Hello,

We supply robots to builders of welding cells, who put them into their own lines. We need a floor-standing, six-axis welding robot arm, delivered with MIG torch and wire feeder fitted. With the welding gear taken off, the same arm must do heavy handling, so that our customers plan with one type and stock one set of spares. We expect to take 800 a year.

For handling it carries 120 kg, with the load's centre 200 mm in front of the tool flange. It reaches 2.8 m from the swing axis to the centre of the wrist. Work stands all round it, so we cannot accept a dead sector. The three main axes should do at least 90°/s and the wrist axes 130°/s, and the flange should return to a point within 0.5 mm. The wrist has to go through openings 400 mm wide.

It bolts to floor plates with three M30 screws on a radius of 480 mm, 120° apart. Tools fit ISO 9409-1-125-6-M10. Complete with welding gear it may weigh 2,400 kg, which is what our customers' trucks lift. The 400 V control cabinet and the welding supply are ours.

It works two shifts among spatter and grinding dust, with no cooling air. Welding current must not stray into the arm. If power fails, every axis must hold, and a person must be able to free each one by hand. If the swing runs away at full speed, something mechanical must stop it, because the fences are placed by that.

We can pay about €40,000 for each arm without the cabinet. We assume the usual shop for this trade, with machining, sheet-metal, welding and assembly, and suppliers for castings, forgings, mouldings, heat treatment, gear work, electronics and drive components.

Regards

# The design

**What 120 kg does to each joint**

The load weighs 1,177 N. The flange sits 200 mm from the bend axis, so the load's centre is 400 mm from it: 471 Nm on the bend axis, and as much on the roll axis when the wrist is bent square. About the elbow the lever is 1.72 + 0.40 m, which makes 2,500 Nm before the arm's own weight. Leaning 70° forward, the shoulder must hold about 6,200 Nm (an estimate).

Reach follows from the links. The shoulder is 188 mm ahead of the swing axis, the lower arm is 950 mm, and elbow to wrist is 1,720 mm: 188 + 950·sin 70° + 1,720 = 2,800 mm.

**Keeping the elbow drive off the elbow**

A reducer at the elbow is the simple choice. One that fits weighs 66 kg, and at 70° lean it adds 66 × 9.81 × 0.89 = 580 Nm to the shoulder. I put it at the shoulder instead, where it turns a crank, and a rod carries the motion to the elbow. Crank and elbow lever are both 400 mm.

The price is a limited skew. At 65° from square the rod's effective lever falls to 400·cos 65° = 169 mm, so the controller stops there.

**Two balances, because one is too heavy**

The crank extends to the rear and carries a cast-steel counterweight of about 290 kg. At some 0.7 m it gives 2,000 Nm and cancels the level upper arm. The elbow drive is left with about 2,510 Nm for 120 kg at the flange, or 2,745 Nm with the centre 200 mm in front.

The lower arm could have a weight too. To give 5,400 Nm at 70° it would need 5,400/(9.81 × 0.7 × 0.94) = 840 kg, which breaks the 2,400 kg limit. Two spring balancers do it instead, hung between the elbow axis and ears 280 mm above the shoulder. Each has two nested springs of 14.7 and 8.9 N/mm. The pull rises from 4.4 to 9.7 kN, and 2 × 9.7 kN × 0.28 m = 5.4 kNm. At most about 1,200 Nm is left to the drive.

**Shoulder and swing drives**

One 17 Nm motor serves axes 1 to 4. Its rotor, 90 mm across and 90 long, needs only 15 kPa of shear in the air gap, which suits a closed motor without cooling air. Axes 2 and 3 use the same cycloidal reducer, of ratio 192.4: 17 × 192.4 × 0.85 = 2,780 Nm. Axis 2 could do with less, but the price favours one size bought twice.

The swing has a hollow reducer and a gear pair, 160 to 1 in all, for 2,300 Nm rated and 6,900 peak. With about 3,000 kg·m² at full reach, the peak brings it to 100°/s in 0.8 s. A 474 × 614 mm crossed-roller ring carries the overturning moment, so this reducer needs no main bearing.

**A stop that allows a full circle**

A fixed block would take a sector out of the swing. Here a lug on the frame slides a pawl 41 mm along a rod over the last degrees, and the pawl then meets a steel tube. The swing brings an estimated 4.6 kJ, and a motor that keeps driving at its peak adds to it. A tube 70 mm long, folding at about 107 kN over up to 49 mm, would take 5.2 kJ, but would have to take 4.6 + 1.1 = 5.7 kJ. So the tube is 90 mm long. It folds over up to 63 mm and takes 6.7 kJ; the motor then adds 6,900 × 0.063/0.30 = 1.4 kJ, which makes 6.0 kJ. A thicker wall would also do, but it would load lug, pawl, rod and posts more. The tube is then replaced.

**A wrist for a 400 mm opening**

With reducer and motor in line on the bend axis, the far side would reach 84 + 62 + 155 = 301 mm from the centre and the wrist would be about 465 mm wide. So the motor lies across the arm behind the axis and drives three spur stages, 119 to 1, under a long flat cover. The wrist is 350 mm wide over its plugs. A 5.5 Nm motor gives 595 Nm.

The roll axis has two spur stages, 55.5 to 1, for 880 Nm. The turn axis has a small cycloidal reducer, 81 to 1, for 370 Nm, enough for 120 kg held 310 mm off centre.

The roll and bend gears are 16MnCr5, hobbed, case-hardened and ground by a supplier. They run at fixed centres, so nothing is adjusted at assembly. In the last bend stage 0.03 mm of backlash at 99 mm radius becomes 0.06 mm at the flange.

**Castings and the price**

At 800 a year, sand casting suits the large links: base, frame, arms, elbow housing and wrist in ductile iron. Cores make the hollow sections and cable ways that a weldment would need many plates for. The patterns ask for 1° of draft and 4 mm of stock on machined faces. The extender behind the wrist is aluminium A356, since weight there acts at a long lever.

The main motor housing is needed 3,200 times a year, which pays for a permanent mould. The smaller wrist housing is turned from bar. Balancer cases are tube with a welded head and a screwed end wall. Gear and wrist covers are cast aluminium; duct covers and panels are laser-cut sheet.

Reducers, bearings, seals, motor windings, brakes, resolvers, connectors, torch and feeder are bought.

**Leads through turning joints**

Two harnesses, 20 and 12 mm, lie on a tray in the base in a flat coil of two turns, which winds half a turn either way. They rise through a tube on the swing axis. In the upper arm four leads hang free for 1.7 m and take the roll axis's 300° as 176° per metre. The welding hose and torch lead stay outside.

A laminate disc separates the torch from the flange. Its screws to the flange and those to the torch sensor are separate sets, so no metal bridges it.

**Assembly and service**

Motors and balancers are built on the bench. The frame, with its swing drive, goes onto the base, and the tray with the two coiled harnesses is hung in from below. Lower arm and crank drop between the cheeks, and reducers and motors close them in from both sides. Then come rod, upper arm, counterweight, balancers, extender, wrist, the connections in the frame and welding gear. Two screws through each balancer's head hold its piston while the unit goes on or off its pins. Scales and gauge-pin holes set the zero of each axis.

**Check against the brief**

The model that follows has none of the changes asked for below; the hose guide, the brake battery, the stops of axes 2 and 3 and the top speed of their motors hold up its release.

- 120 kg, centre 200 mm out: to be tested. Axis 3 is the tightest, an estimated 2,745 of 2,780 Nm, and 2 kg too much at the wrist would use up the difference. Beyond 225 mm it is overloaded. The other axes have more in hand.
- Reach: met, 2,800 mm.
- Speed: met on axis 1 and the wrist axes, whose motors stay below their rated speed at 90 and 130°/s. Not shown on axes 2 and 3: 90°/s is 15 × 192.4 = 2,886 rpm, and 5 kW at 17 Nm is 2,810 rpm, so the supplier must confirm the motor's top speed before release. Axis 3 in its worst pose is also to be tested. At 90°/s the motor's 5 kW gives it about 2,710 Nm, so it must draw briefly on its overload.
- No dead sector: met by the bare arm, ±180°. Missed with the welding hose on, which allows less. The hose needs a guide round the base in which it winds half a turn either way; length and floor space are to be worked out.
- Return within 0.5 mm: to be tested. The gear grinding is specified but not yet tried.
- 400 mm opening: met, 350 mm.
- Floor screws and tool flange: met, with three holes for M30 on a radius of 480 mm, 120° apart, and six M10 threads on a 125 mm circle.
- Mass: to be weighed. The budget is 2,045 kg; my sum of the links is nearer 2,180 kg. Hose guide, brake battery and new stops come on top, and may add 220 kg at most.
- Two shifts, spatter and dust: to be tested. Gear cases and main joints are sealed. The motor lids lie on foam gaskets and the balancers' eyes have sealed bearings, since grinding dust would otherwise get to the motors' brakes and into the eyes. The balancers breathe through open holes, which need filters. Heat without cooling air is still to be worked out, above all in the 5.5 Nm motors, whose rotors need 28 kPa of shear, and so is the life of springs, bearings and gears.
- Stray current: met at the torch by the disc while it is clean. Its flange screws lie in open pockets 4 mm from the sensor, which spatter or dust can bridge, so they need caps. The feeder sits metal to metal on its boom, so there it depends on the insulation inside the bought unit: to be tested.
- Power failure: holding is met; the axis 3 brake holds 32 × 192.4 = 6,160 Nm against 2,745, and that of axis 5, the tightest, 8 × 119 = 950 Nm against the load's 471. Freeing by hand is missed while the power is off: six buttons free the brakes one by one, but they need 24 V from the cabinet. A 24 V battery on the arm must feed them, 24 W at a time; its place and charging are to be worked out.
- Runaway swing: to be tested on real tubes. By the sum above, the tube takes 6.7 kJ, a tenth more than the 6.0 kJ that the swing and a driving motor bring.
- 800 a year: the processes are chosen for it; output is to be tested.
- €40,000: not costed; suppliers' quotes are needed first. Shared motors and reducers, sand castings and the permanent mould serve it.

Some weak spots remain. The rubber buffers of axes 2 and 3 stop only a slow run; from full speed, controller and brakes must do it. Raised past its range, axis 3 brings the counterweight against the frame. Both axes need steel stops that fold from full speed, before the counterweight hits. It clears the frame by only 14 mm, 0.36 m below the shoulder, which is 2°; so the upward range of axis 3 must be cut to give its stop room, and the stops' size and the load on the castings are to be worked out. Axes 4 to 6 have no mechanical stops, and that stays open: a runaway would tear their leads, so they need stops too, unless the buyer agrees to do without.

design.py (build123d, millimetres) builds the pieces and their assembly, and ends with product, the parts list, where each made piece names the folder of its shop programs. Its other words: bodies: what moves as one, the first standing still; joins: how the copies of a body hold; joints: a tree, each at 0 in the pose drawn; stops: copies that meet at the end of a range; loops: pins that close a linkage; couples: gears, screws, belts and cables; springs: their two ends; cables: drawn only; order: each copy with the way it comes from, and how far; show: about six seconds of the product at work; stands: false if it is held, hung or bolted down; mounted: what a wall, door or bench holds; yearly: how many are made in a year; spec: the ratings, loads, sizes and flows of such a product; drives: what moves each axis; tools: tool points with their payload. Part 1 of 6:

FILE: design.py
"""Six-axis parallelogram robot, 2.8 m reach and 120 kg payload, with MIG welding equipment."""

import math
from collections import namedtuple
from functools import cache

from build123d import *


# ---------------------------------------------------------------- ways to write sizes
# Links lie in their own XY plane: X to the rear, Y up, Z to the near (left) side.
ALONG = Plane((0, 0, 0), x_dir=(0, 0, -1), z_dir=(1, 0, 0))  # across the arm: z is the link's X
UPRIGHT = Plane((0, 0, 0), x_dir=(1, 0, 0), z_dir=(0, 1, 0))  # level: z is the link's Y
CENTRE = [(0, 0)]
PITCH = {3: 0.5, 4: 0.7, 5: 0.8, 6: 1, 8: 1.25, 10: 1.5, 12: 1.75, 16: 2, 24: 3}
TAP_DRILL = {3: 2.5, 4: 3.3, 5: 4.2, 6: 5, 8: 6.8, 10: 8.5, 12: 10.2, 16: 14, 24: 21}
CLEARANCE = {3: 3.4, 4: 4.5, 5: 5.5, 6: 6.6, 8: 9, 10: 11, 12: 13.5, 16: 17.5}
COUNTERBORE = {4: 8, 5: 10, 6: 11, 8: 15, 10: 18, 12: 20, 16: 26}
SCREW_HEAD = {3: (5.5, 2.5), 4: (7, 3), 5: (8.5, 4), 6: (10, 5), 8: (13, 6), 10: (16, 8), 12: (18, 10), 16: (24, 14), 30: (45, 22)}

# Machined features run from z0, where the tool enters, to z1, in the coordinates of the plane "at".
Holes = namedtuple("Holes", "kind points d z0 z1 at through sunk")
Seat = namedtuple("Seat", "d z0 z1 centre at lead slope", defaults=((0, 0), Plane.XY, 0, 45))
Flat = namedtuple("Flat", "corners z0 z1 at", defaults=(Plane.XY,))
Slot = namedtuple("Slot", "ends d z0 z1 at")
Round = namedtuple("Round", "outer inner chamfer", defaults=((), 0.5))
Gear = namedtuple("Gear", "module teeth shift z0 z1")
Key = namedtuple("Key", "shaft width height z0 z1")
Ring = namedtuple("Ring", "bore outside width")
Inlet = namedtuple("Inlet", "plug rise half top bolts")
Motor = namedtuple("Motor", "name front front_z rear seal seal_z stator stator_z rotor rotor_z shield_z brake brake_z hub_bore brake_bolts brake_screw")


def bored(d, z0, z1, centre=(0, 0), at=Plane.XY):
    """A finished seat, with a lead-in."""
    return Seat(d, z0, z1, centre, at, 0.5)


def sealed(d, z0, z1, centre=(0, 0), at=Plane.XY):
    """A finished seat whose long, shallow lead-in lets an O-ring in."""
    return Seat(d, z0, z1, centre, at, 2, 30)


def tapped(points, size, z0, z1, at=Plane.XY, through=False):
    return Holes("tap", points, size, z0, z1, at, through, 0)


def cleared(points, size, z0, z1, at=Plane.XY, sunk=0):
    """Through holes for screws of that size, counterbored "sunk" deep."""
    return Holes("clear", points, size, z0, z1, at, True, sunk)


def drilled(points, d, z0, z1, at=Plane.XY, through=True):
    return Holes("drill", points, d, z0, z1, at, through, 0)


def reamed(points, d, z0, z1, at=Plane.XY, through=False):
    return Holes("ream", points, d, z0, z1, at, through, 0)


def dowel_slot(points, d, z0, z1, at=Plane.XY):
    """A slot as wide as the dowel at the first point; it points at the second, where a spigot or another dowel locates the piece."""
    (x0, y0), (x1, y1) = points
    return Slot(circle_of(2, SLOT_TRAVEL, math.degrees(math.atan2(y1 - y0, x1 - x0)), points[0]), d, z0, z1, at)


def hole_and_slot(points, d, z0, z1, at=Plane.XY):
    return [reamed(points[1:], d, z0, z1, at), dowel_slot(points, d, z0, z1, at)]


def countersink(holes):
    """The lead-in of a reamed hole for a large pin."""
    return 0.5 if holes.kind == "ream" and holes.d >= 20 else 0


def polar(r, angle, centre=(0, 0)):
    return centre[0] + r * math.cos(math.radians(angle)), centre[1] + r * math.sin(math.radians(angle))


def circle_of(count, d, start=0, centre=(0, 0)):
    return [polar(d / 2, start + 360 * k / count, centre) for k in range(count)]


def grid_of(xs, ys):
    return [(x, y) for x in xs for y in ys]


def box_of(x0, x1, y0, y1, r=0):
    return [(x0, y0, r), (x1, y0, r), (x1, y1, r), (x0, y1, r)]


def window(length, width, r, centre=(0, 0), more=0):
    return box_of(*[middle + s * (side / 2 + more) for middle, side in zip(centre, (length, width)) for s in (-1, 1)], r + more)


def both_sides(half):
    """Corners below the X axis, and their mirror images above it."""
    return half + [(x, -y, r) for x, y, r in reversed(half)]


def octagon(across, corner, r):
    a, b = across / 2, across / 2 - corner
    return both_sides([(-a, -b, r), (-b, -a, r), (b, -a, r), (a, -b, r)])


def stepped(z, *steps):
    """Diameters along z, each given with the z at which it ends: (d, from, to)."""
    return [(d, z0, z1) for (d, z1), z0 in zip(steps, [z] + [s[1] for s in steps])]


def housed(size):
    return size.outside - BEARING_FIT


def tip_d(gear):
    return gear.module * (gear.teeth + 2 + 2 * gear.shift)


def centres(a, b):
    return a.module * (a.teeth + b.teeth) / 2


# ---------------------------------------------------------------- axes
SHOULDER_AT = (-188, 900)
LOWER_ARM, CRANK_ARM, TUBE_RISE, UPPER_ARM, WRIST_REACH, EAR_RISE = 950, 400, 225, 1705, 200, 280
SWING, LEAN, DROOP, BEND = 3, -52, 7.5, 42
DRAFT, STOCK = 1, 4  # sand castings
PRESS, SHRINK, TIGHT = 0.02, 0.05, 0.1  # oversize of a shaft: ground, ground and heavily loaded, turned
HUB_PRESS = 0.03  # on a ground motor shaft: r6 in the H7 bore of a brake hub, resolver rotor or input gear
HEAVY_SHRINK = 0.08  # on a ground shaft: s6 over 100, u6 from 30 to 50
SLIP, SPIGOT_PLAY, GLUE_GAP, END_FLOAT = 0.04, 0.14, 0.12, 0.3
PILOT_PLAY, GROUND_PLAY = 0.02, 0.01  # spigots that centre a motor on its gear; ground journals that are pushed in
SLOT_TRAVEL = 1  # a dowel's slot is so much longer than wide
PROUD = 0.3  # a clamped ring stands so far out of its seat
BEARING_FIT = 0.01  # k5 journals of small bearings, M7 seats
# The gears of axes 4 and 5 run at fixed centres. Their flanks are ground after hardening, on a gear grinder out of house; those of the pinions
# are crowned, and sized to the measured centres of their case, so that nothing is set at assembly
BACKLASH, PINION_CROWN, GEAR_GRADE = 0.015, 0.005, 4  # the backlash comes off each gear; grade of ISO 1328
# Each earth lead has a screw of its own, set dry on bare metal, and a ring lug on a toothed washer
EARTH_LUG, SMALL_EARTH_LUG, LUG_BARREL, EARTH_DEPTH = Ring(4.3, 9, 2), Ring(3.2, 6, 2), 9, 8

# ---------------------------------------------------------------- motors
# The main motor's rotor, 90 across and 90 long, gives its 17 Nm with 15 kPa of shear in the air gap
MAIN = Motor("Main", Ring(25, 52, 15), 4, Ring(20, 47, 14), Ring(25, 42, 7), -6, Ring(91, 130, 104), 18, Ring(36, 90, 90), 25,
             124, Ring(42, 100, 34), 142, 18, circle_of(3, 88, 90), (5, 45))
SMALL = Motor("Wrist", Ring(25, 47, 12), 8, Ring(15, 32, 9), Ring(25, 37, 7), 0.5, Ring(49, 85, 62), 24, Ring(28, 48, 54), 28,
              92, Ring(32, 74, 26), 104, 14, circle_of(3, 66, 90), (4, 35))
RESOLVER, RESOLVER_FLANGE, RESOLVER_SHAFT = Ring(23, 37, 18), 56, 12  # size 15
RESOLVER_BOLTS = circle_of(2, 47)
MOTOR_ACROSS, MOTOR_CORNER, MOTOR_LENGTH, MOTOR_FLANGE, MOTOR_PILOT = 150, 39, 206, 14, 110
MOTOR_BOLTS = circle_of(4, 186, 45)
MOTOR_NOSE = stepped(-8, (MOTOR_PILOT - PILOT_PLAY, -5.7), (106, -2.3), (MOTOR_PILOT - PILOT_PLAY, 0))
MOTOR_BOSS, SHIELD_BORE, END_WINDING = MAIN.front_z + MAIN.front.width, 132, Ring(97, 118, 7)  # the front end winding lies round the bearing's boss
MOTOR_BORE = stepped(-8, (42, MAIN.front_z), (housed(MAIN.front), MOTOR_BOSS), (100, MAIN.rotor_z), (MAIN.stator.outside, 124), (SHIELD_BORE, 142), (134, MOTOR_LENGTH))
MOTOR_SPOT = 168  # the flange is faced outside this diameter for the screw heads
MOTOR_ORING, WRIST_ORING = (106, 2.5), (90, 2.5)  # squeezed 20%
LID_BOLTS, LID_T = circle_of(4, 144, 26), 4
# Each motor has a socket for an oblong plug (power, earth and brake) and a round one (resolver and thermistor); neither goes into the pocket of the other
PLUG_XS, PLUG_SPAN, SOCKET_SPAN, RESOLVER_PLUG_D, SOCKET_SPACER = (13, -13), (-10, 12), (4, 16), 12, 25
MAIN_INLET, SMALL_INLET = Inlet((22, 18), 14, 25.5, 25, [(-29, 7), (29, 7)]), Inlet((12, 10), 12, 20.5, 19, RESOLVER_BOLTS)
MAIN_SOCKET_AT = (0, -40)
OUTLET, OUTLET_AT, OUTLET_FACE = (52, 22, 9), (0, -190), -71.7  # the window through which both plugs pass
MOTOR_HOLES = [cleared(MOTOR_BOLTS, 10, 0, MOTOR_FLANGE), tapped(LID_BOLTS, 5, MOTOR_LENGTH, MOTOR_LENGTH - 14),
               Flat(window(*OUTLET, OUTLET_AT), -72, -58, UPRIGHT)]
MAIN_WIRE_WAYS, SMALL_WIRE_WAYS = circle_of(2, 112), circle_of(2, 79)  # for the winding and its thermistor
MAIN_EARTH, SMALL_EARTH = (57, 45), (40.2, -50)  # radius and angle
MAIN_SHIELD = Round(stepped(124, (SHIELD_BORE + TIGHT, 142)), stepped(124, (housed(MAIN.rear), 138 + END_FLOAT), (41, 142)))
MAIN_SHIELD_HOLES = [tapped(MAIN.brake_bolts, 5, 142, 124, through=True), drilled(MAIN_WIRE_WAYS, 10, 142, 124), tapped([polar(*MAIN_EARTH)], 4, 142, 142 - EARTH_DEPTH)]
SMALL_HOUSING = Round(stepped(0, (116, 8), (94 - PILOT_PLAY, 12.3), (90, 15.7), (94 - PILOT_PLAY, 23), (92.6, 155)),
                      stepped(0, (37, 8), (housed(SMALL.front), 20), (78, 24), (85, 92), (86, 104), (87, 155)))
SMALL_BOLTS = circle_of(4, 106, 45)
SMALL_HOUSING_HOLES = [cleared(SMALL_BOLTS, 5, 0, 8)]
SMALL_SHIELD = Round(stepped(92, (86 + TIGHT, 104)), stepped(92, (housed(SMALL.rear), 101 + END_FLOAT), (28, 104)))
SMALL_SHIELD_HOLES = [tapped(SMALL.brake_bolts, 4, 104, 92, through=True), drilled(SMALL_WIRE_WAYS, 4.5, 104, 92), tapped([polar(*SMALL_EARTH)], 3, 104, 104 - EARTH_DEPTH)]
MAIN_JOURNALS = [(25 + BEARING_FIT, MOTOR_BOSS), (31, MOTOR_BOSS + 2), (42, MAIN.rotor_z), (36 + 0.04, MAIN.rotor_z + MAIN.rotor.width), (26, 124),
                 (20 + BEARING_FIT, 138), (18 + HUB_PRESS, 176), (12 + HUB_PRESS, 195)]
SMALL_JOURNALS = [(25 + BEARING_FIT, 20), (32, 28), (28 + 0.04, 82), (19, 92), (15 + BEARING_FIT, 101), (14 + HUB_PRESS, 130), (12 + HUB_PRESS, 149)]
MAIN_SHAFT = Round(stepped(-50, (20 + HUB_PRESS, -10), *MAIN_JOURNALS))
MAIN_KEY = Key(20, 6, 6, -46, -14)  # DIN 6885
TURN_SHAFT = Round(stepped(-38, (14 + HUB_PRESS, -6), *SMALL_JOURNALS))
TURN_KEY = Key(14, 5, 5, -34, -12)

# ---------------------------------------------------------------- base
BASE_RIM, BASE_TOP, BASE_WALL, FOOT_TOP, FOOT_D, ANCHOR_HOLE = 30, 292, 20, 130, 85, 35
FEET, ANCHOR_WASHER = circle_of(3, 960, 60), Ring(31, 56, 4)
ANCHOR_LENGTH = FOOT_TOP - 1 + ANCHOR_WASHER.width  # the screws are 180 long and go on into the foundation; drawn to the floor
BASE_PLAN = both_sides([(-545, -75, 30), (-215, -468, 60), (295, -468, 26), (295, -350, 8), (524, -350, 18)])
FOOT_NOTCHES = [box_of(163, 600, -560, -344, 18), box_of(163, 600, 344, 560, 18), box_of(-640, -415, -330, 330, 18)]
BASE_ROOM = both_sides([(-395, -216, 20), (-204, -444, 40), (144, -444, 10), (144, -326, 30), (502, -326, 10)])
BASE_CELLAR = both_sides([(-523, -67, 10), (-204, -444, 40), (273, -444, 10)])
BASE_SLOPE = [(401, BASE_TOP), (530, 80)]
TAIL_END, TAIL_HALF = 530, 185
SWING_SEAT, BOWL_FLOOR, BOWL_UNDER, BOWL_D = 240, 232, 202, 630
SLEW_RING = Ring(474, 614, 56)
SLEW_OUTER_BOLTS, SLEW_INNER_BOLTS = circle_of(18, 590, 10), circle_of(18, 498)
SWING_OUT_BOLTS, SWING_PILOT = circle_of(8, 230, 22.5), 160
BOWL_RIB, BOWL_RIBS = box_of(140, 285, -45, 45), 3  # they feed the slewing ring's seat from the hub as the casting freezes
BASE_DRAINS, DRAIN_D = circle_of(6, 424, 30), 44
TUBE_SEAL = Ring(60, 80, 10)
BASE_PADS = [box_of(-50, 25, -410, -365, 6), box_of(85, 140, -385, -350, 6)]
PAD_HOLE, PAD_HEIGHT, MARK_AT = (-12, -388), 14, (-88, -340)
# Over the last 6 degrees of axis 1 either way, a lug under the frame's flange slides a pawl along its rod; a degree further, the pawl meets a steel tube in rubber sleeves.
# The tube folds, and so stops the axis from full speed, reach and load, even while its motor drives. Tube and sleeves are then renewed
STOP_X, STOP_Z, STOP_PAD, STOP_ROD_D, PAWL_HALF, PAWL_TRAVEL = -360, 337, BASE_TOP + 3, 45, 35, 41
CRUSH_TUBE, SLEEVE_D, SLEEVE_FLANGE, SLEEVE_SPIGOT = Ring(59, 65, 90), 60, 5, 5
POST_D, POST_HALF, STOP_SHANK_D, STOP_SHANK, STOP_WASHER = 80, 20, 60, 55, Ring(13.5, 56, 5)
POST_Y, ROD_RISE = PAWL_HALF + PAWL_TRAVEL + CRUSH_TUBE.width + 2 * SLEEVE_FLANGE + POST_HALF, STOP_Z - STOP_PAD
STOP_PINS, PAWL_NOSE, PAWL_SOLE = grid_of([STOP_X], (-POST_Y, POST_Y)), (84, -19, 17), END_FLOAT - ROD_RISE  # its sole keeps the pawl from turning
STOP_PAD_PLAN = [(*pin, POST_D / 2 + 2) for pin in STOP_PINS]
PAWL_SIDE = [(-PAWL_HALF, PAWL_SOLE, 3), (PAWL_HALF, PAWL_SOLE, 3), (PAWL_HALF, PAWL_NOSE[1], 11), (PAWL_NOSE[0], PAWL_NOSE[1], 3),
             (PAWL_NOSE[0], PAWL_NOSE[2], 3), (30, PAWL_NOSE[2], 11), (17, PAWL_HALF, 11), (-PAWL_HALF, PAWL_HALF, 20)]  # its back slopes, so that the zero scale passes
STOP_LUG_R, STOP_LUG_HALF = 318, 18
PAWL_CUTS = [*[Flat(box_of(PAWL_HALF, 170, -100, 100), s * PAWL_HALF, s * STOP_LUG_HALF) for s in (1, -1)], bored(STOP_ROD_D, PAWL_HALF, -PAWL_HALF - 1)]
CRUSH_HOLES = [drilled([(0, -CRUSH_TUBE.width / 2)], 12, s * CRUSH_TUBE.outside / 2, s * CRUSH_TUBE.bore / 2, UPRIGHT) for s in (1, -1)]  # the first fold starts here
MARK_BOLTS = [(-22, -12), (22, -12)]
TAIL_FACE = Plane((TAIL_END, 0, BASE_RIM), x_dir=(0, 1, 0), z_dir=(math.cos(math.radians(DRAFT)), 0, math.sin(math.radians(DRAFT))))
CONNECTOR_PLATE, CONNECTOR_WINDOW, PLATE_T = box_of(-160, 160, 30, 235, 8), box_of(-135, 135, 55, 210, 15), 3
CONNECTOR_BOLTS, PANEL_T = grid_of((-148, 0, 148), (42, 223)), 4
EARTH_AT, BASE_EARTH = (-115, 165), (275, -110)
# Laced one above the other, the two harnesses lie in a flat coil on a tray under the bowl; it winds half a turn either way with axis 1
TRAY, TRAY_POSTS, CLIP_HEIGHT, HARNESS_COIL, HARNESS_TURNS = Ring(160, 630, 2), circle_of(6, 600, 23), 150, (135, 265), 2
TRAY_TOP, TRAY_CLAMP_AT, TRAY_CLAMP_BOLTS = BOWL_UNDER - CLIP_HEIGHT, (0, HARNESS_COIL[1]), [(-16, 0), (16, 0)]
TRAY_CLAMP_FOOT, TRAY_CLAMP_WAYS = 10, [(20, 22), (12, 42)]  # each cable's diameter and height
SOCKETS, SOCKET_CUT, SOCKET_BOLTS = [(-70, 135), (50, 135)], box_of(-18, 18, -43, 43, 2), grid_of((-16, 16), (-51.5, 51.5))  # Han 16 B
BASE_CUTS = [bored(SLEW_RING.outside, 256, SWING_SEAT), bored(SWING_PILOT, SWING_SEAT, 234), bored(TUBE_SEAL.outside, 234, 222),
             *[Seat(70, FOOT_TOP + STOCK, FOOT_TOP - 1, foot) for foot in FEET], *[Seat(110, -STOCK, 0, foot) for foot in FEET],
             Seat(290, BOWL_UNDER - 6, BOWL_UNDER - 2), cleared(SWING_OUT_BOLTS, 16, SWING_SEAT, BOWL_UNDER - 2),
             tapped(circle_of(18, 590, 10 + SWING), 12, SWING_SEAT, SWING_SEAT - 24),
             Flat(box_of(STOP_X - 120, STOP_X + 120, -300, 300), STOP_PAD + STOCK, STOP_PAD), *[bored(STOP_SHANK_D, STOP_PAD, STOP_PAD - STOP_SHANK - 1, pin) for pin in STOP_PINS],
             tapped(TRAY_POSTS, 6, BOWL_UNDER, BOWL_UNDER + 12), tapped([BASE_EARTH], 4, BOWL_UNDER, BOWL_UNDER + EARTH_DEPTH),
             tapped([PAD_HOLE], 12, BASE_TOP + PAD_HEIGHT, BASE_TOP - 6),
             tapped([(MARK_AT[0] + x, MARK_AT[1] + y) for x, y in MARK_BOLTS], 6, BASE_TOP, BASE_TOP - 12), tapped(CONNECTOR_BOLTS, 6, 0, -12, TAIL_FACE)]
STOP_PIN = Round(stepped(-STOP_SHANK, (STOP_SHANK_D + SHRINK, 0), (POST_D, ROD_RISE + 36)), chamfer=1)
STOP_PIN_CUTS = [*[Flat(box_of(-120, 120, -160, -6), s * POST_D / 2, s * POST_HALF, UPRIGHT) for s in (1, -1)], bored(STOP_ROD_D, POST_HALF, -POST_HALF - 1, (0, -ROD_RISE), UPRIGHT)]
STOP_ROD_END = POST_Y + POST_HALF + END_FLOAT
STOP_ROD = Round(stepped(-STOP_ROD_END, (STOP_ROD_D - 0.1, STOP_ROD_END)), chamfer=1)
STOP_ROD_HOLES = [tapped(CENTRE, 12, s * STOP_ROD_END, s * (STOP_ROD_END - 24)) for s in (1, -1)]
MARK_WIDTH, MARK_FOOT, MARK_HEIGHT, MARK_BEND = 70, 26, 50, 3
POINTER_ARM, POINTER_HALF, POINTER_TIP = 12, 6, 78

# ---------------------------------------------------------------- axis 1 drive
SWING_FLANGE, SWING_CASE_D, SWING_CASE_BORE, SWING_CASE_TOP = (302, 328), 400, 310, 365
SWING_CASE_BOLTS, SWING_PLATE_BOLTS = circle_of(12, 432, 15), circle_of(8, 360)
INPUT_GEAR, CENTRE_GEAR, SWING_STAGE = Gear(2, 20, 0, -50, -27), Gear(2, 90, 0, 366, 388), 35.61
SWING_MOTOR_AT, SWING_MOTOR_FACE, SWING_PLATE_ROOF = (-centres(INPUT_GEAR, CENTRE_GEAR), 0), 415, 393
SWING_PLUGS = [(60, -95), (60, 95)]  # grease in and out
CABLE_TUBE = Round(stepped(212, (60, SWING_PLATE_ROOF), (60 + TIGHT, SWING_MOTOR_FACE), (68, 421)), stepped(212, (52, 421)), 1)
SWING_PLATE_CUTS = [Flat(box_of(-290, 290, -290, 290), SWING_MOTOR_FACE + STOCK, SWING_MOTOR_FACE),
                    sealed(MOTOR_PILOT, SWING_MOTOR_FACE, 404, SWING_MOTOR_AT), bored(60, SWING_MOTOR_FACE, SWING_PLATE_ROOF - 1),
                    tapped(circle_of(4, 186, 45, SWING_MOTOR_AT), 10, SWING_MOTOR_FACE, SWING_MOTOR_FACE - 13),
                    tapped(SWING_PLUGS, 12, SWING_MOTOR_FACE, SWING_PLATE_ROOF, through=True),
                    cleared(SWING_PLATE_BOLTS, 10, SWING_MOTOR_FACE + 3, SWING_CASE_TOP, sunk=19)]

# ---------------------------------------------------------------- frame
CHEEK_R, CHEEK_IN, CHEEK_OUT, CHEEK_WALL = 223, 150, 295, 22
CHEEK = [(*SHOULDER_AT, CHEEK_R), (-250, 546, 36), (92, 546, 36), (92, 760, 36)]
CHEEK_ROOM = [(-330, 735, 10), (-248, 537, 15), (100, 537, 15), (94, 982, 8), (-60, 982, 10)]
REAR_LUG, REAR_EYE, PLUG_AT = box_of(-60, 120, 700, 1008, 16), (70, 963), (30, 727)
EAR_AT, EAR_R, EAR_FACE = (SHOULDER_AT[0], SHOULDER_AT[1] + EAR_RISE), 50, 195
LIFT_EYE, LIFT_FACE, EYE_D = (-398, 1092), 180, 38
EAR_LEDGE, LEDGE_FACE, CHEEK_DIMPLE = [(-328, 1109, 12), (-305, 1070, 12), (-274, 1118, 12)], 208, (-361, 982)
NECK_R, WELL_R, FLANGE_R, SKIRT_R, NECK_TOP, FLANGE_Y, SKIRT_Y = 232, 210, 320, 268, 545, (360, 400), 298
FRAME_GAP = [(-480, 650, 10), (-305, 650, 10), (-266, 537, 10), (-200, 537, 10), (-200, 490, 10), (100, 490, 10), (100, 548, 10),
             (170, 548, 10), (170, 1270, 10), (-480, 1270, 10)]
HUB_FACE, REDUCER_FLANGE, REDUCER_LENGTH, REDUCER_D, REDUCER_BORE, OUTPUT_PILOT = 125, (100, 124), 140, 328, 262, 120  # size 450
REDUCER_BOLTS, OUTPUT_BOLTS, PLATE_BOLTS = circle_of(24, 349, 7.5), circle_of(12, 156), circle_of(8, 292, 22.5)
REDUCER_SEAT, MAIN_RATIO = HUB_FACE + REDUCER_FLANGE[0], 192.4
PLATE_THICK, MOTOR_RECESS = 30, 5
PLATE_PLUGS = [(94, 0), (0, -94)]  # grease in and out
MOTOR_PLATE_CUTS = [Seat(216, PLATE_THICK, PLATE_THICK - MOTOR_RECESS), sealed(MOTOR_PILOT, PLATE_THICK - MOTOR_RECESS, 2),
                    tapped(MOTOR_BOLTS, 10, PLATE_THICK - MOTOR_RECESS, 12), tapped(PLATE_PLUGS, 12, PLATE_THICK - MOTOR_RECESS, 3, through=True),
                    cleared(PLATE_BOLTS, 10, PLATE_THICK, 0, sunk=11)]
PANEL_AT, PANEL, PANEL_WINDOW = (-90, 610), box_of(-150, 150, -70, 70, 10), box_of(-135, 135, -54, 54, 12)
PANEL_BOLTS, PANEL_OUTLET, PANEL_EARTH = grid_of((-141, 0, 141), (-62, 62)), (-88, -38), (-122, 42)
# The harnesses plug into a block on the bay's inner wall. Every lead to the panel has a loop that lets it come 120 away
BAY_WALL, BLOCK_BRACKET_AT, BLOCK_BRACKET_BOLTS, BLOCK_RISE = -CHEEK_IN - CHEEK_WALL, (-87, 607), [(-32, -17), (32, -17)], 62
BLOCK_BRACKET_WIDTH, BLOCK_BRACKET_FOOT, BLOCK_BRACKET_HEIGHT = 98, 32, 78
BAY_EARTH, NECK_EARTH, NECK_EARTH_FACE = (-150, 574), (-245, -55), 538.1
GASKET_T, GASKET_FITTED = 3, 2
GLAND_AT, GLAND_PLATE, GLAND_BOLTS = (-192, 625), box_of(-49, 49, -38, 38, 5), grid_of((-39, 39), (-28, 28))
SCALE_AT, SCALE_FACE, SCALE_PLATE, SCALE_BOLTS, SCALE_T = (5, 378), 326, box_of(-47, 47, -10, 10, 2), [(-40, 2), (40, 2)], 2
CLIP_POST, CLIP_FLOOR, CLIP_EYE = (-245, 55), 538.5, (-18, 8)  # holds the signal harness
SCALE_TICKS = [-20, -10, 0, 10, 20]
# Axes 1, 4 and 6 are set to zero by a scale, axes 2, 3 and 5 by a gauge pin through two holes. That finds the motor's turn;
# the resolver's angle at zero is measured once and kept in the controller
POINTER_X = SCALE_AT[0] - MARK_AT[0]
GAUGE_D, ARM_GAUGE, CRANK_GAUGE = 12, (-40, 232), (268, 15)  # from the shoulder, on the far side
FRAME_GAUGES = [(SHOULDER_AT[0] + x, SHOULDER_AT[1] + y) for x, y in (ARM_GAUGE, CRANK_GAUGE)]
ZERO_PLATE, ZERO_PLATE_BOLTS, ZERO_PLATE_TICKS = box_of(-58, 0, -22, 22, 2), [(-50, -12), (-50, 12)], [-12, -6, 0, 6, 12]
STOP_BLOCK, STOP_BLOCK_IN = [(-35.5, -232, 4), (35.5, -232, 4), (15.5, -174, 4), (-15.5, -174, 4)], 80  # stops axis 2 at 71 degrees
RIM_D, RIM_HEIGHT = 432, 6
FRAME_CUTS = [*[cut for s in (1, -1) for cut in (
    Seat(382, s * (REDUCER_SEAT + STOCK), s * REDUCER_SEAT, SHOULDER_AT), bored(REDUCER_D, s * REDUCER_SEAT, s * 189, SHOULDER_AT),
    Seat(76, s * (EAR_FACE + STOCK), s * EAR_FACE, EAR_AT), reamed([EAR_AT], 40, s * EAR_FACE, s * CHEEK_IN, through=True),
    tapped([(SHOULDER_AT[0] + x, SHOULDER_AT[1] + y) for x, y in REDUCER_BOLTS], 12, s * REDUCER_SEAT, s * (REDUCER_SEAT - 25)))],
    Seat(464, SWING_FLANGE[1] - STOCK, SWING_FLANGE[1], at=UPRIGHT), bored(SWING_CASE_D, SWING_FLANGE[1], FLANGE_Y[0] + 1, at=UPRIGHT),
    tapped(SWING_CASE_BOLTS, 12, SWING_FLANGE[1], SWING_FLANGE[1] + 23, UPRIGHT), tapped(SLEW_INNER_BOLTS, 12, SKIRT_Y, SKIRT_Y + 26, UPRIGHT),
    tapped([(PANEL_AT[0] + x, PANEL_AT[1] + y) for x, y in PANEL_BOLTS], 6, -CHEEK_OUT, 12 - CHEEK_OUT),
    tapped([(GLAND_AT[0] + x, GLAND_AT[1] + y) for x, y in GLAND_BOLTS], 6, CHEEK_OUT, CHEEK_OUT - 12),
    reamed(FRAME_GAUGES[:1], GAUGE_D, -EAR_FACE - 3, -CHEEK_IN, through=True), reamed(FRAME_GAUGES[1:], GAUGE_D, 14 - CHEEK_OUT, -CHEEK_IN, through=True),
    tapped([CLIP_POST], 6, CLIP_FLOOR, CLIP_FLOOR - 12, UPRIGHT), tapped([NECK_EARTH], 4, NECK_EARTH_FACE, NECK_EARTH_FACE - EARTH_DEPTH, UPRIGHT),
    tapped([(BLOCK_BRACKET_AT[0] - y, BLOCK_BRACKET_AT[1] - x) for x, y in BLOCK_BRACKET_BOLTS], 6, BAY_WALL, BAY_WALL + 12), tapped([BAY_EARTH], 4, BAY_WALL, BAY_WALL + EARTH_DEPTH),
    tapped([(SCALE_AT[0] + x, SCALE_AT[1] + y) for x, y in SCALE_BOLTS], 4, SCALE_FACE, SCALE_FACE - 10)]
FLANGE_HOLES = drilled(SLEW_OUTER_BOLTS, 22, FLANGE_Y[0], FLANGE_Y[1] + 5, UPRIGHT)  # for stop blocks, and the way to the slewing ring's screws

# ---------------------------------------------------------------- lower arm, crank, rod
ARM_HALF, ARM_WALL, FORK_HALF, LEVER_HALF, SLOT_HALF = 122, 20, 76, 70, 40
ARM_SIDE = [(0, 0, 153), (980, 560, -900), (0, LOWER_ARM, 68), (1868, 240, 2000)]
ARM_ROOM = [(-108, 205, 12), (-24, 205, 12), (58, 415, 30), (52, 770, 12), (-62, 770, 12), (-96, 480, 200)]
LOWER_FORK = [(-230, -190, 10), (230, -190, 10), (230, 480, 10), (105, 480, 10), (-10, 185, 30), (-230, 185, 10)]
UPPER_FORK = box_of(-130, 130, 790, 1060, 10)
ARM_EYE, ARM_TOOLING = (16, 289), [(-95, 160), (-40, 840), (40, 840)]  # holes that hold the casting on the table
CRANK_BEARING, CRANK_BEARING_Z = Ring(200, 250, 24), -118
ARM_EARTH, ARM_EARTH_FACE = (-116, -30), 184.4  # in the lower fork
# Two 32210 stand back to back in the arm's ears, each in grease between two lip seals, with a plugged hole to fill it by
ELBOW_BEARING, ELBOW_CONE, ELBOW_CUP, ELBOW_RACE = Ring(50, 90, 24.75), 23, 19, (74, 85)
ELBOW_SHOULDER, ELBOW_FACE, INNER_ELBOW_SEAL, OUTER_ELBOW_SEAL, INNER_SEAL_FACE = 88, 121, Ring(50, 72, 7), Ring(70, 90, 7), 85
ELBOW_NUT_Z, ELBOW_THREAD, CONE_BACK = 123, (119, 140), ELBOW_SHOULDER + ELBOW_BEARING.width
SEAL_SLEEVE = Round(stepped(CONE_BACK, (OUTER_ELBOW_SEAL.bore, ELBOW_NUT_Z)), stepped(CONE_BACK, (ELBOW_BEARING.bore + SLIP, ELBOW_NUT_Z)))
GREASE_WAYS, GREASE_FACE = grid_of((-110.5, 110.5), [LOWER_ARM]), -66
# At 66 degrees from a square parallelogram, the elbow's lever meets the lower arm's buffers, or the lower arm those on the crank
BUFFER_Z, BUFFER_HEIGHT, TALL_BUFFER_HEIGHT = 55, 24, 42
BUFFER_FACE, BUFFERS = 84, grid_of((-BUFFER_Z, BUFFER_Z), [635])
CRANK_BUFFER_FACE, CRANK_BUFFERS = 49.6, grid_of([350], (-BUFFER_Z, BUFFER_Z))
HUB_LUGS, HUB_BUFFERS = [(-217, -1.7, 6), (217, -1.7, 6), (217, 22, 10), (120, 88, 10), (-120, 88, 10), (-217, 22, 10)], grid_of((-196, 196), (-99, 99))
ARM_CUTS = [Seat(290, HUB_FACE + STOCK, HUB_FACE), bored(OUTPUT_PILOT, HUB_FACE, HUB_FACE - 6), tapped(OUTPUT_BOLTS, 16, HUB_FACE, HUB_FACE - 35),
            bored(housed(CRANK_BEARING), -ARM_HALF, CRANK_BEARING_Z + CRANK_BEARING.width),
            *[cut._replace(centre=(0, LOWER_ARM)) for s in (1, -1) for cut in (
                Seat(104, s * ARM_HALF, s * ELBOW_FACE), bored(housed(ELBOW_BEARING), s * ELBOW_FACE, s * ELBOW_SHOULDER), Seat(79, s * ELBOW_SHOULDER, s * INNER_SEAL_FACE),
                bored(INNER_ELBOW_SEAL.outside, s * INNER_SEAL_FACE, s * (INNER_SEAL_FACE - INNER_ELBOW_SEAL.width)))],
            tapped(GREASE_WAYS, 6, GREASE_FACE, GREASE_FACE + 11, ALONG), drilled(GREASE_WAYS, 4, GREASE_FACE, -ELBOW_BEARING.outside / 2, ALONG),
            tapped(BUFFERS, 8, BUFFER_FACE, BUFFER_FACE - 14, ALONG), tapped(HUB_BUFFERS, 8, 0, 14, UPRIGHT), reamed([ARM_GAUGE], GAUGE_D, -ARM_HALF, 12 - ARM_HALF),
            tapped([ARM_EARTH], 4, ARM_EARTH_FACE, ARM_EARTH_FACE + EARTH_DEPTH, UPRIGHT)]
ARM_HOLES = [drilled(points, 20, s * face, 0) for points, face in (([ARM_EYE], ARM_HALF + 6), (ARM_TOOLING, ARM_HALF)) for s in (1, -1)]
COUPLING_FLOAT = 1  # each reducer locates its own link, so the coupling's shoulder stands clear of the bearing between them
COUPLING = Round(stepped(-HUB_FACE, (216, CRANK_BEARING_Z - COUPLING_FLOAT), (200 + PRESS, -93), (198, -LEVER_HALF), (OUTPUT_PILOT - SPIGOT_PLAY, 5 - LEVER_HALF)),
                 stepped(-HUB_FACE, (OUTPUT_PILOT, 6 - HUB_FACE), (90, 5 - LEVER_HALF)), 1)
COUPLING_HOLES = [cleared(OUTPUT_BOLTS, 16, -HUB_FACE, -LEVER_HALF)]
JOINT_AT, JOINT_ANGLE, JOINT_HALF, JOINT_FLANGE = (543, -15), 40, 105, 24  # the counterweight's seat
JOINT = Plane((*JOINT_AT, 0), x_dir=(*polar(1, JOINT_ANGLE), 0), z_dir=(0, 0, 1))
JOINT_FACE = Plane((*JOINT_AT, 0), x_dir=(0, 0, -1), z_dir=(*polar(1, JOINT_ANGLE), 0))
WEIGHT_BOLTS = grid_of((-87, 87), (-58, -22))
CRANK_SIDE = [(20, -96, 10), (382, -116, 200), (575, -95, 10), (597, -73, 4), (494, 50, 4), (20, 52, 10)]
CRANK_HEAD = [(4, -79, 4), (4, 81, 4), (-38, 116, 10), (-62, 60, 30), (-28, 6, 12), (-28, -79, 4)]
CRANK_SLOT = [(104, -72, 20), (545, -72, 12), (490, -8, 10), (570, 20, 10), (570, 130, 10), (104, 130, 10)]
PIN_D, PIN_HEAD, PIN_FACE, ROD_BEARING = 40, 56, 68, Ring(35, 62, 36)
PIN_HOLE = reamed([(CRANK_ARM, 0)], PIN_D, -PIN_FACE, LEVER_HALF, through=True)
PIN_SEAT = Seat(PIN_HEAD + 2, -LEVER_HALF, -PIN_FACE, (CRANK_ARM, 0))
CRANK_CUTS = [Seat(230, -LEVER_HALF - STOCK, -LEVER_HALF), bored(OUTPUT_PILOT, -LEVER_HALF, 6 - LEVER_HALF), tapped(OUTPUT_BOLTS, 16, -LEVER_HALF, 30 - LEVER_HALF),
              *[Flat(box_of(0, 90, -170, 170), s * JOINT_HALF, -s, JOINT) for s in (1, -1)],
              *[Flat(box_of(-70, -JOINT_FLANGE, -110, 6, 9), s * JOINT_HALF, s * (LEVER_HALF + 1), JOINT) for s in (1, -1)],
              cleared(WEIGHT_BOLTS, 16, 0, -JOINT_FLANGE, JOINT_FACE), PIN_SEAT, PIN_HOLE,
              tapped(CRANK_BUFFERS, 8, CRANK_BUFFER_FACE, CRANK_BUFFER_FACE - 14, UPRIGHT), reamed([CRANK_GAUGE], GAUGE_D, -LEVER_HALF, -SLOT_HALF, through=True)]
CRANK_TOOLING = drilled([(150, -40), (150, 20)], 20, LEVER_HALF, -LEVER_HALF)  # holes that hold the casting on the table
WEIGHT_SECTIONS = {0: [(533, -86), (608, -201), (882, -64), (886, 150), (833, 154)], 190: [(521, -86), (592, -203), (870, -66), (873, 146), (834, 150)],
                   345: [(525, -111), (621, -231), (809, -65), (819, 51), (795, 55)]}
WEIGHT_HALF = max(WEIGHT_SECTIONS)
WEIGHT_NECK = [(-STOCK, -79, 4), (150, -79, 10), (165, -42, 10), (-STOCK, 81, 4)]
WEIGHT_SLOT, WEIGHT_CORE = [(470, -4, 10), (700, -45, 10), (930, 122, 10), (930, 200, 10), (470, 200, 10)], (760, -20)
LIFTING_HOLES = [(-190, 165), (190, 165), (-190, 300), (190, 300)]
WEIGHT_TOP = Plane((*JOINT_AT, 0), x_dir=(0, 0, 1), z_dir=(*polar(1, JOINT_ANGLE + 90), 0))
WEIGHT_POCKET = [(-180, -130, 10), (180, -130, 10), (180, 3, 4), (106, 3, 2), (106, -STOCK, 0), (-106, -STOCK, 0), (-106, 3, 2), (-180, 3, 4)]
WEIGHT_CUTS = [Flat(box_of(-170, 170, -90, 0), 85, -83, WEIGHT_TOP), tapped(WEIGHT_BOLTS, 16, 0, 30, JOINT_FACE)]
ROD_HALF, ROD_DEPTH, ROD_EYE_R = 36, 56, 52
ROD_CUTS = [bored(housed(ROD_BEARING), ROD_HALF, -ROD_BEARING.width / 2, (0, y)) for y in (0, LOWER_ARM)]
ROD_PIN = Round(stepped(-48, (ROD_BEARING.bore - PRESS, ROD_BEARING.width / 2), (PIN_D - 0.5, SLOT_HALF), (PIN_D + SHRINK, PIN_FACE), (PIN_HEAD, PIN_FACE + 5)), chamfer=0.8)
ROD_PIN_HOLES = [tapped(CENTRE, 10, -48, -28)]
ROD_SLEEVE = Round(stepped(-68, (PIN_D - SLIP, -ROD_BEARING.width / 2)), stepped(-68, (18, -58), (11, -50), (ROD_BEARING.bore, -ROD_BEARING.width / 2)))

# ---------------------------------------------------------------- balancers
BALANCER_Z, EYE_BEARING, EYE_R, EYE_T, EYE_FOOT = 235, Ring(35, 55, 25), 42, 32, 44
EYE_CUTS = [bored(housed(EYE_BEARING), EYE_T / 2, -EYE_BEARING.width / 2), Flat(box_of(-110, 110, -110, 110), -EYE_R - 2, -EYE_R, UPRIGHT)]
EYE_SEAT = BALANCER_Z - EYE_BEARING.width / 2
PIVOT_END = [(42, EYE_SEAT), (35 - PRESS, EYE_SEAT + 24)]
ELBOW_SHAFT = Round(stepped(1, (24, 25), (19.5, 30), (ELBOW_BEARING.bore - PRESS, ELBOW_THREAD[0]), (50, ELBOW_THREAD[1]), (46, 205), *PIVOT_END), chamfer=1)
ELBOW_SHAFT_FLATS = [Flat(box_of(-40, 40, -195, -165), s * 24, s * 20.5, UPRIGHT) for s in (1, -1)]
BALANCER_PIN = Round(stepped(CHEEK_IN, (40 + HEAVY_SHRINK, EAR_FACE), (64, 212), *PIVOT_END), chamfer=1)
PIVOT_HOLES = [tapped(CENTRE, 10, EYE_SEAT + 24, EYE_SEAT + 3)]
PULLER_HOLE = tapped(CENTRE, 12, CHEEK_IN, CHEEK_IN + 20)
PIVOT_CAP = Round(stepped(0, (42, 5.5), (66, 18)), stepped(0, (11, 7.5), (18, 18)), 1)
BALANCER_D, BALANCER_WALL, BALANCER_SPAN = 204, 5, (52, 592)
BALANCER_HEAD = Round(stepped(EYE_R, (BALANCER_D, 52), (193.8, 60)), stepped(50, (45.2, 60)), 1)
JACK_HOLES = [(0, -70), (0, 70)]  # two long screws here hold the piston out while the unit goes on or off its pins; grease goes in the same way
BALANCER_HEAD_HOLES = [tapped(JACK_HOLES, 12, EYE_R, 60, through=True)]
PISTON_SEAT, WALL_SEAT, WALL_THREAD, ROD_WIPER = 84, 572, 196, Ring(70, 80, 7)
SPRING_STEP, SPRING_GUIDE = (146, 4), Ring(94, 102, 95)  # at each end, a step centres the outer spring and a sleeve guides the inner one
END_WALL = Round(stepped(556, (SPRING_GUIDE.bore + TIGHT, WALL_SEAT - SPRING_STEP[1]), (SPRING_STEP[0], WALL_SEAT), (WALL_THREAD, 588), (192, 592), (BALANCER_D, 604)),
                 stepped(556, (74, 577), (80, 604)), 1)
END_WALL_HOLES = [drilled([(0, -69), (0, 69)], 5.5, 604, WALL_SEAT - SPRING_STEP[1])]  # breathers, which also take the pin spanner
# The piston rod is guided at two places: by a ring in the end wall, and by a bush in its piston end that slides on the guide tube
BUSH_SEAT, BUSH_START, BUSH_END = 55, 72, 112
GUIDE_RING = Round(stepped(577, (80 + TIGHT, 597)), stepped(577, (70.3, 597)))
GUIDE_TUBE = Round(stepped(50, (45, 420)), stepped(50, (35, 420)), 1)
GUIDE_BUSH = Round(stepped(BUSH_START, (BUSH_SEAT + TIGHT, BUSH_END)), stepped(BUSH_START, (45.5, BUSH_END)), 1)
GUIDE_SLEEVE = Round(stepped(0, (SPRING_GUIDE.outside, SPRING_GUIDE.width)), stepped(0, (SPRING_GUIDE.bore, SPRING_GUIDE.width)), 1.5)
PISTON = Round(stepped(64, (188, PISTON_SEAT), (SPRING_STEP[0], PISTON_SEAT + SPRING_STEP[1]), (SPRING_GUIDE.bore + TIGHT, 100)), stepped(64, (70.2, 100)), 1)
PISTON_ROD = Round(stepped(68, (70, 620)), stepped(68, (BUSH_SEAT, BUSH_END), (50, 594), (52, 620)))
ROD_PLUG = Round(stepped(598, (52, 615), (48.5, 620), (70, 628)), chamfer=1)
OUTER_SPRING, INNER_SPRING = (180, 16, 10, 675), (130, 12, 14, 665)
SHORTEST = LOWER_ARM - EAR_RISE


def balancer_stroke(lean):
    return math.dist(polar(LOWER_ARM, 90 + lean), (0, EAR_RISE)) - SHORTEST


OUTER_FITTED = WALL_SEAT - PISTON_SEAT - balancer_stroke(LEAN)
INNER_FITTED = OUTER_FITTED - 2 * SPRING_STEP[1]

# ---------------------------------------------------------------- elbow housing and axis 4
BARREL = Plane((0, TUBE_RISE, 0), x_dir=(0, 0, -1), z_dir=(1, 0, 0))
BARREL_R, BARREL_FRONT, CASE_FRONT, CASE_FLOOR, CASE_RIM, COVER_BACK = 125, -105, 220, 243, 322, 342
ROLL_MOTOR_AT, ROLL_MOTOR_FACE = (205, 0), 203
ROLL_MOTOR_GEAR, ROLL_STEP_GEAR = Gear(1.5, 13, 0.3, -65, -45), Gear(1.5, 104, -0.3, 249, 267)
ROLL_PINION_GEAR, ROLL_GEAR = Gear(2.5, 15, 0.3, 270, 301), Gear(2.5, 104, -0.3, 271, 300)
ROLL_SPANS = centres(ROLL_GEAR, ROLL_PINION_GEAR), centres(ROLL_STEP_GEAR, ROLL_MOTOR_GEAR)
ROLL_STEP_AT = polar(ROLL_SPANS[0], math.degrees(math.acos((ROLL_SPANS[0] ** 2 + ROLL_MOTOR_AT[0] ** 2 - ROLL_SPANS[1] ** 2) / (2 * ROLL_SPANS[0] * ROLL_MOTOR_AT[0]))))
ROLL_SHOULDERS = CASE_FLOOR - 2, CASE_RIM
ROLL_CASE, CASE_WALL = [(0, 0, 160), (*ROLL_MOTOR_AT, 108), (*ROLL_STEP_AT, 108)], 22
ROLL_COVER_BOLTS = [*[polar(149, a) for a in (95, 140, 180, 220)], (88, -131), polar(97, -65, ROLL_MOTOR_AT), polar(97, 10, ROLL_MOTOR_AT), polar(97, 75, ROLL_STEP_AT)]
ROLL_COVER_DOWELS = [polar(149, 160), polar(97, -20, ROLL_MOTOR_AT)]
ROLL_PLUGS = [(190, 85), (150, -85)]
FRONT_BEARING, REAR_BEARING, REAR_BEARING_Z, SHAFT_BEARING = Ring(140, 200, 25), Ring(120, 165, 27), 205, Ring(20, 47, 14)
NOSE_BEARING = Ring(12, 32, 10)  # carries the motor's shaft in the cover, so that its pinion runs between bearings
FRONT_SEAL, REAR_SEAL = Ring(160, 185, 10), Ring(100, 120, 12)
FRONT_NUT, REAR_NUT, ELBOW_NUT = Ring(140, 165, 22), Ring(110, 145, 19), Ring(50, 70, 11)  # KML 28, KM 22, KM 10
RING_BOLTS, RING_LAND = circle_of(12, 229, 15), BARREL_FRONT + PROUD
BARREL_PLUG, BARREL_PLUG_FACE, CASE_PAD = (108, 111), 135, box_of(222, 250, TUBE_RISE - 26, TUBE_RISE + 34, 5)

BARREL_PAD, BARREL_PAD_FACE, BARREL_PAD_BOLTS = box_of(-84, 17, TUBE_RISE - 58, TUBE_RISE + 84, 5), 131, grid_of([3], (TUBE_RISE - 46, TUBE_RISE + 46))
FAR_PAD, FAR_PAD_FACE, FAR_PAD_BOLTS = box_of(226, 252, TUBE_RISE - 54, TUBE_RISE + 54, 5), -315, grid_of([239], (TUBE_RISE - 37, TUBE_RISE + 37))
LEVER_RIB, LEVER_PLUG, LEVER_PLUG_FACE, LEVER_CLIP = [(212, 34, 5), (330, -18, 5)], (254, 58), -LEVER_HALF - 6, (358, 40)
ELBOW_BEAM = [(0, 0, 60), (170, -95, -120), (CRANK_ARM, 0, 58), (436, 38, 20), (300, 98, -40), (240, 125, 10), (-85, 125, 10)]
BRACKET_X, BRACKET_FACE, BRACKET_PAD = (-70, 192), 135, (44, 50)  # the pads: their diameter at the root, and its height
BRACKET_BOLTS = grid_of(BRACKET_X, (-77, 77))
HOOD_BOLTS, BLOCK_AT, BLOCK_BOLTS, BLOCK_HEIGHT = [(-58, -112), (58, -112)], (0, -78), [(-30, 0), (30, 0)], 24
ELBOW_CUTS = [Seat(300, BARREL_FRONT - STOCK, RING_LAND, at=BARREL), bored(housed(FRONT_BEARING), RING_LAND, BARREL_FRONT + FRONT_BEARING.width, at=BARREL),
              bored(housed(REAR_BEARING), CASE_FLOOR, REAR_BEARING_Z, at=BARREL), tapped(RING_BOLTS, 6, RING_LAND, BARREL_FRONT + 14, BARREL),
              Flat(box_of(-240, 400, -166, 250), CASE_RIM + STOCK, CASE_RIM, BARREL), Seat(MOTOR_PILOT, CASE_FLOOR, ROLL_MOTOR_FACE - 5, ROLL_MOTOR_AT, BARREL),
              bored(housed(SHAFT_BEARING), CASE_FLOOR, ROLL_SHOULDERS[0] - SHAFT_BEARING.width, ROLL_STEP_AT, BARREL),
              tapped(ROLL_COVER_BOLTS, 8, CASE_RIM, CASE_RIM - 17, BARREL),
              Flat(box_of(120, ROLL_MOTOR_FACE, 60, 390), -290, -127), tapped(circle_of(4, 186, 45, ROLL_MOTOR_AT), 10, ROLL_MOTOR_FACE, ROLL_MOTOR_FACE + 19, BARREL),
              *[bored(50, s * LEVER_HALF, s * 30) for s in (1, -1)], tapped(CENTRE, 24, 30, -30, through=True),
              *[Seat(56, BRACKET_FACE + STOCK, BRACKET_FACE, (x, TUBE_RISE + y)) for x, y in BRACKET_BOLTS],
              tapped([(x, TUBE_RISE + y) for x, y in BRACKET_BOLTS], 10, BRACKET_FACE, BRACKET_FACE - 19),
              tapped(BARREL_PAD_BOLTS, 10, BARREL_PAD_FACE, BARREL_PAD_FACE - 16), tapped(FAR_PAD_BOLTS, 8, FAR_PAD_FACE, FAR_PAD_FACE + 11),
              tapped([LEVER_PLUG], 12, LEVER_PLUG_FACE, LEVER_PLUG_FACE + 16), *[tapped([LEVER_CLIP], 6, s * LEVER_HALF, s * (LEVER_HALF - 12)) for s in (1, -1)],
              tapped([BARREL_PLUG], 12, BARREL_PLUG_FACE, BARREL_PLUG_FACE - 16), PIN_SEAT, PIN_HOLE]
ROLL_MOTOR_LEAD_IN = sealed(MOTOR_PILOT, ROLL_MOTOR_FACE, ROLL_MOTOR_FACE + 3, ROLL_MOTOR_AT, BARREL)
ROLL_DOWEL_HOLES = reamed(ROLL_COVER_DOWELS, 6, CASE_RIM, CASE_RIM - 10, BARREL)
ELBOW_TOOLING = drilled([(110, 48), (300, 25)], 20, LEVER_HALF, -LEVER_HALF)  # holes that hold the casting on the table
REAR_SEAL_Z, ROLL_COVER_EARTH = 328, (-9, -120)
ROLL_COVER_CUTS = [Flat(box_of(-240, 400, -240, 250), CASE_RIM - 3, CASE_RIM), bored(REAR_SEAL.outside, COVER_BACK, REAR_SEAL_Z),
                   bored(housed(SHAFT_BEARING), CASE_RIM, CASE_RIM + SHAFT_BEARING.width + END_FLOAT, ROLL_STEP_AT),
                   bored(NOSE_BEARING.outside, CASE_RIM, CASE_RIM + NOSE_BEARING.width + 1, ROLL_MOTOR_AT),  # this bearing floats
                   *hole_and_slot(ROLL_COVER_DOWELS, 6, CASE_RIM, CASE_RIM + 8), cleared(ROLL_COVER_BOLTS, 8, COVER_BACK, CASE_RIM, sunk=9)]
ROLL_COVER_THREADS = [tapped(HOOD_BOLTS, 8, COVER_BACK, COVER_BACK - 13), tapped(ROLL_PLUGS, 12, COVER_BACK, CASE_RIM, through=True),
                      tapped([(x, BLOCK_AT[1]) for x, _ in BLOCK_BOLTS], 4, COVER_BACK, COVER_BACK - 9), tapped([ROLL_COVER_EARTH], 4, COVER_BACK, COVER_BACK - EARTH_DEPTH)]
HOOD_HALF, HOOD_WALL, HOOD_BACK, HOOD_SUNK, HOOD_INLET = 72, 5, 488, 67, (425, -76)
HOOD_SIDE = [(COVER_BACK - 3, -158, 2), (HOOD_BACK, -158, 14), (HOOD_BACK, -22, 20), (436, 64, 20), (COVER_BACK - 3, 68, 2)]
HOOD_ROOM = [(COVER_BACK - 30, -152, 4), (482, -152, 9), (482, -24, 15), (432, 58, 15), (COVER_BACK - 30, 63, 4)]
HOOD_CUTS = [Flat(box_of(-150, 150, -230, 140), COVER_BACK - 3, COVER_BACK, ALONG), cleared(HOOD_BOLTS, 8, HOOD_BACK, COVER_BACK, ALONG, sunk=HOOD_SUNK)]
HOOD_RIB, HOOD_PORTS = [(364, -84, 4), (431, -133, 4)], grid_of([372], (-60, -28, 4, 36))  # blanked ports for the lines of a tool
HOOD_PORT_FACE, HOOD_PORT_PAD, HOOD_PORT_STOCK = -HOOD_HALF - 3, [(*HOOD_PORTS[0], 16), (*HOOD_PORTS[-1], 16)], 2
HOOD_PORT_SEAT = Flat(box_of(300, 444, -160, 140), HOOD_PORT_FACE - HOOD_PORT_STOCK, HOOD_PORT_FACE)  # the plugs seal on a milled face
HOOD_THREADS = [tapped(HOOD_PORTS, 12, HOOD_PORT_FACE, HOOD_WALL - HOOD_HALF, through=True)]
TUBE_END, TUBE_REAR, TUBE_FRONT, EXTENDER_LENGTH, TUBE_PILOT, FLANGE_PILOT = -128, -160, -885, 405, 196, 150
SPINDLE_BOLTS, SPINDLE_DOWEL = circle_of(8, 178, 22.5), [(0, 89)]
# The spindle is bolted to the arm tube, since the two in one are longer than the lathe
SPINDLE = Round(stepped(TUBE_REAR, (TUBE_PILOT - SPIGOT_PLAY, -140), (160, BARREL_FRONT), (140 + PRESS, -81), (140, -52), (130, REAR_BEARING_Z),
                        (120 + PRESS, 231), (110 + HEAVY_SHRINK, 299), (110, 319), (100, 346)), stepped(TUBE_REAR, (72, 346)), 1)
SPINDLE_KEY = Key(110, 28, 10, 234, 297)  # DIN 6885-3; shrunk on, the wheel holds 2,900 Nm or more without it
SPINDLE_HOLES = [cleared(SPINDLE_BOLTS, 10, TUBE_REAR, -140), reamed(SPINDLE_DOWEL, 10, TUBE_REAR, TUBE_REAR + 13)]
SPINDLE_RING = Round(stepped(-125, (2 * BARREL_R, BARREL_FRONT)), stepped(-125, (FRONT_SEAL.outside, -114), (178, BARREL_FRONT)), 1)
SPINDLE_RING_HOLES = [cleared(RING_BOLTS, 6, -125, BARREL_FRONT, sunk=6.5), drilled([(-117, 0)], 2, -125, -124, through=False)]  # with the zero mark
ROLL_PLATE_END = -127
ROLL_WHEEL = Round(stepped(232, (136, 271), (tip_d(ROLL_GEAR), 300)), stepped(232, (110, 300)))
ROLL_SEAT = 32  # shrunk on, the wheel holds 620 Nm or more without its key; the peak is 270
ROLL_STEP_WHEEL = Round(stepped(249, (tip_d(ROLL_STEP_GEAR), 267), (48, 270)), stepped(249, (ROLL_SEAT, 270)))
ROLL_PINION = Round(stepped(227.5, (SHAFT_BEARING.bore + BEARING_FIT, ROLL_SHOULDERS[0]), (ROLL_SEAT + HEAVY_SHRINK, 270), (tip_d(ROLL_PINION_GEAR), 301),
                            (26, ROLL_SHOULDERS[1]), (SHAFT_BEARING.bore + BEARING_FIT, 335.5)))
ROLL_KEY = Key(ROLL_SEAT, 8, 7, 249, 267)
ROLL_NOSE = ROLL_MOTOR_FACE - CASE_RIM
ROLL_SHAFT = Round(stepped(ROLL_NOSE - NOSE_BEARING.width, (NOSE_BEARING.bore + BEARING_FIT, ROLL_NOSE), (17, -95), (16, ROLL_MOTOR_GEAR.z0),
                           (tip_d(ROLL_MOTOR_GEAR), ROLL_MOTOR_GEAR.z1), (16, -30), *MAIN_JOURNALS))  # the nose passes the step wheel's teeth

# ---------------------------------------------------------------- arm tube and extender
EXTENDER_FRONT = TUBE_FRONT - EXTENDER_LENGTH
ARM_FLANGE, ARM_FLANGE_T = box_of(-98, 98, -98, 98, 46), 26
ARM_BOLTS, ARM_DOWELS = grid_of((-73, 73), (-73, 73)), [(0, -87), (0, 87)]
TUBE_SHAPE = [(104, TUBE_END + STOCK, 0), (104, -290, 400), (96, -480, 400), (88, TUBE_FRONT + 10, 0)]
TUBE_ROOM = [(94, TUBE_END + 50, 0), (94, TUBE_REAR + STOCK, 0), (72, TUBE_REAR + STOCK, 0), (72, -195, 10), (88, -225, 20), (80, -420, 0), (74, -830, 0), (70, -850, 0), (70, TUBE_FRONT - 50, 0)]
EXTENDER_R, EXTENDER_BLEND = 87, (96, 55)  # the blend into each flange: its radius, and where it ends
DUCT_HALF, DUCT_ROOM, DUCT_FLOOR, DUCT_TOP = 43, 27, 88, 108
DUCT_ENDS, DUCT_WINDOW = (-170, -970, -1361), (-400, -250)
TUBE_DUCT_BOLTS = grid_of((-195, -415, -578, -707, -837), (-35.5, 35.5))
ROLL_PLATE_BOLTS = [(ROLL_PLATE_END + x, y) for x, y in ZERO_PLATE_BOLTS]
DUCT_SCREWS = [(-394, 12), (-1167, -17)]  # for the clips of a tool's lines, which run in the duct
DUCT_THREADS = [tapped([point], 4, PLATE_T, 0, through=True) for point in DUCT_SCREWS]
EXTENDER_DUCT_BOLTS = grid_of((-982, -1110, -1237), (-35.5, 35.5))
TUBE_PAD, TUBE_PAD_FACE, TUBE_PAD_BOLTS = box_of(-840, -190, -24, 24, 8), -98, grid_of((-420, -580), (-14, 14))
TUBE_BOSSES = [(-320, 106), (-480, 100)]  # on top, for equipment: place and height
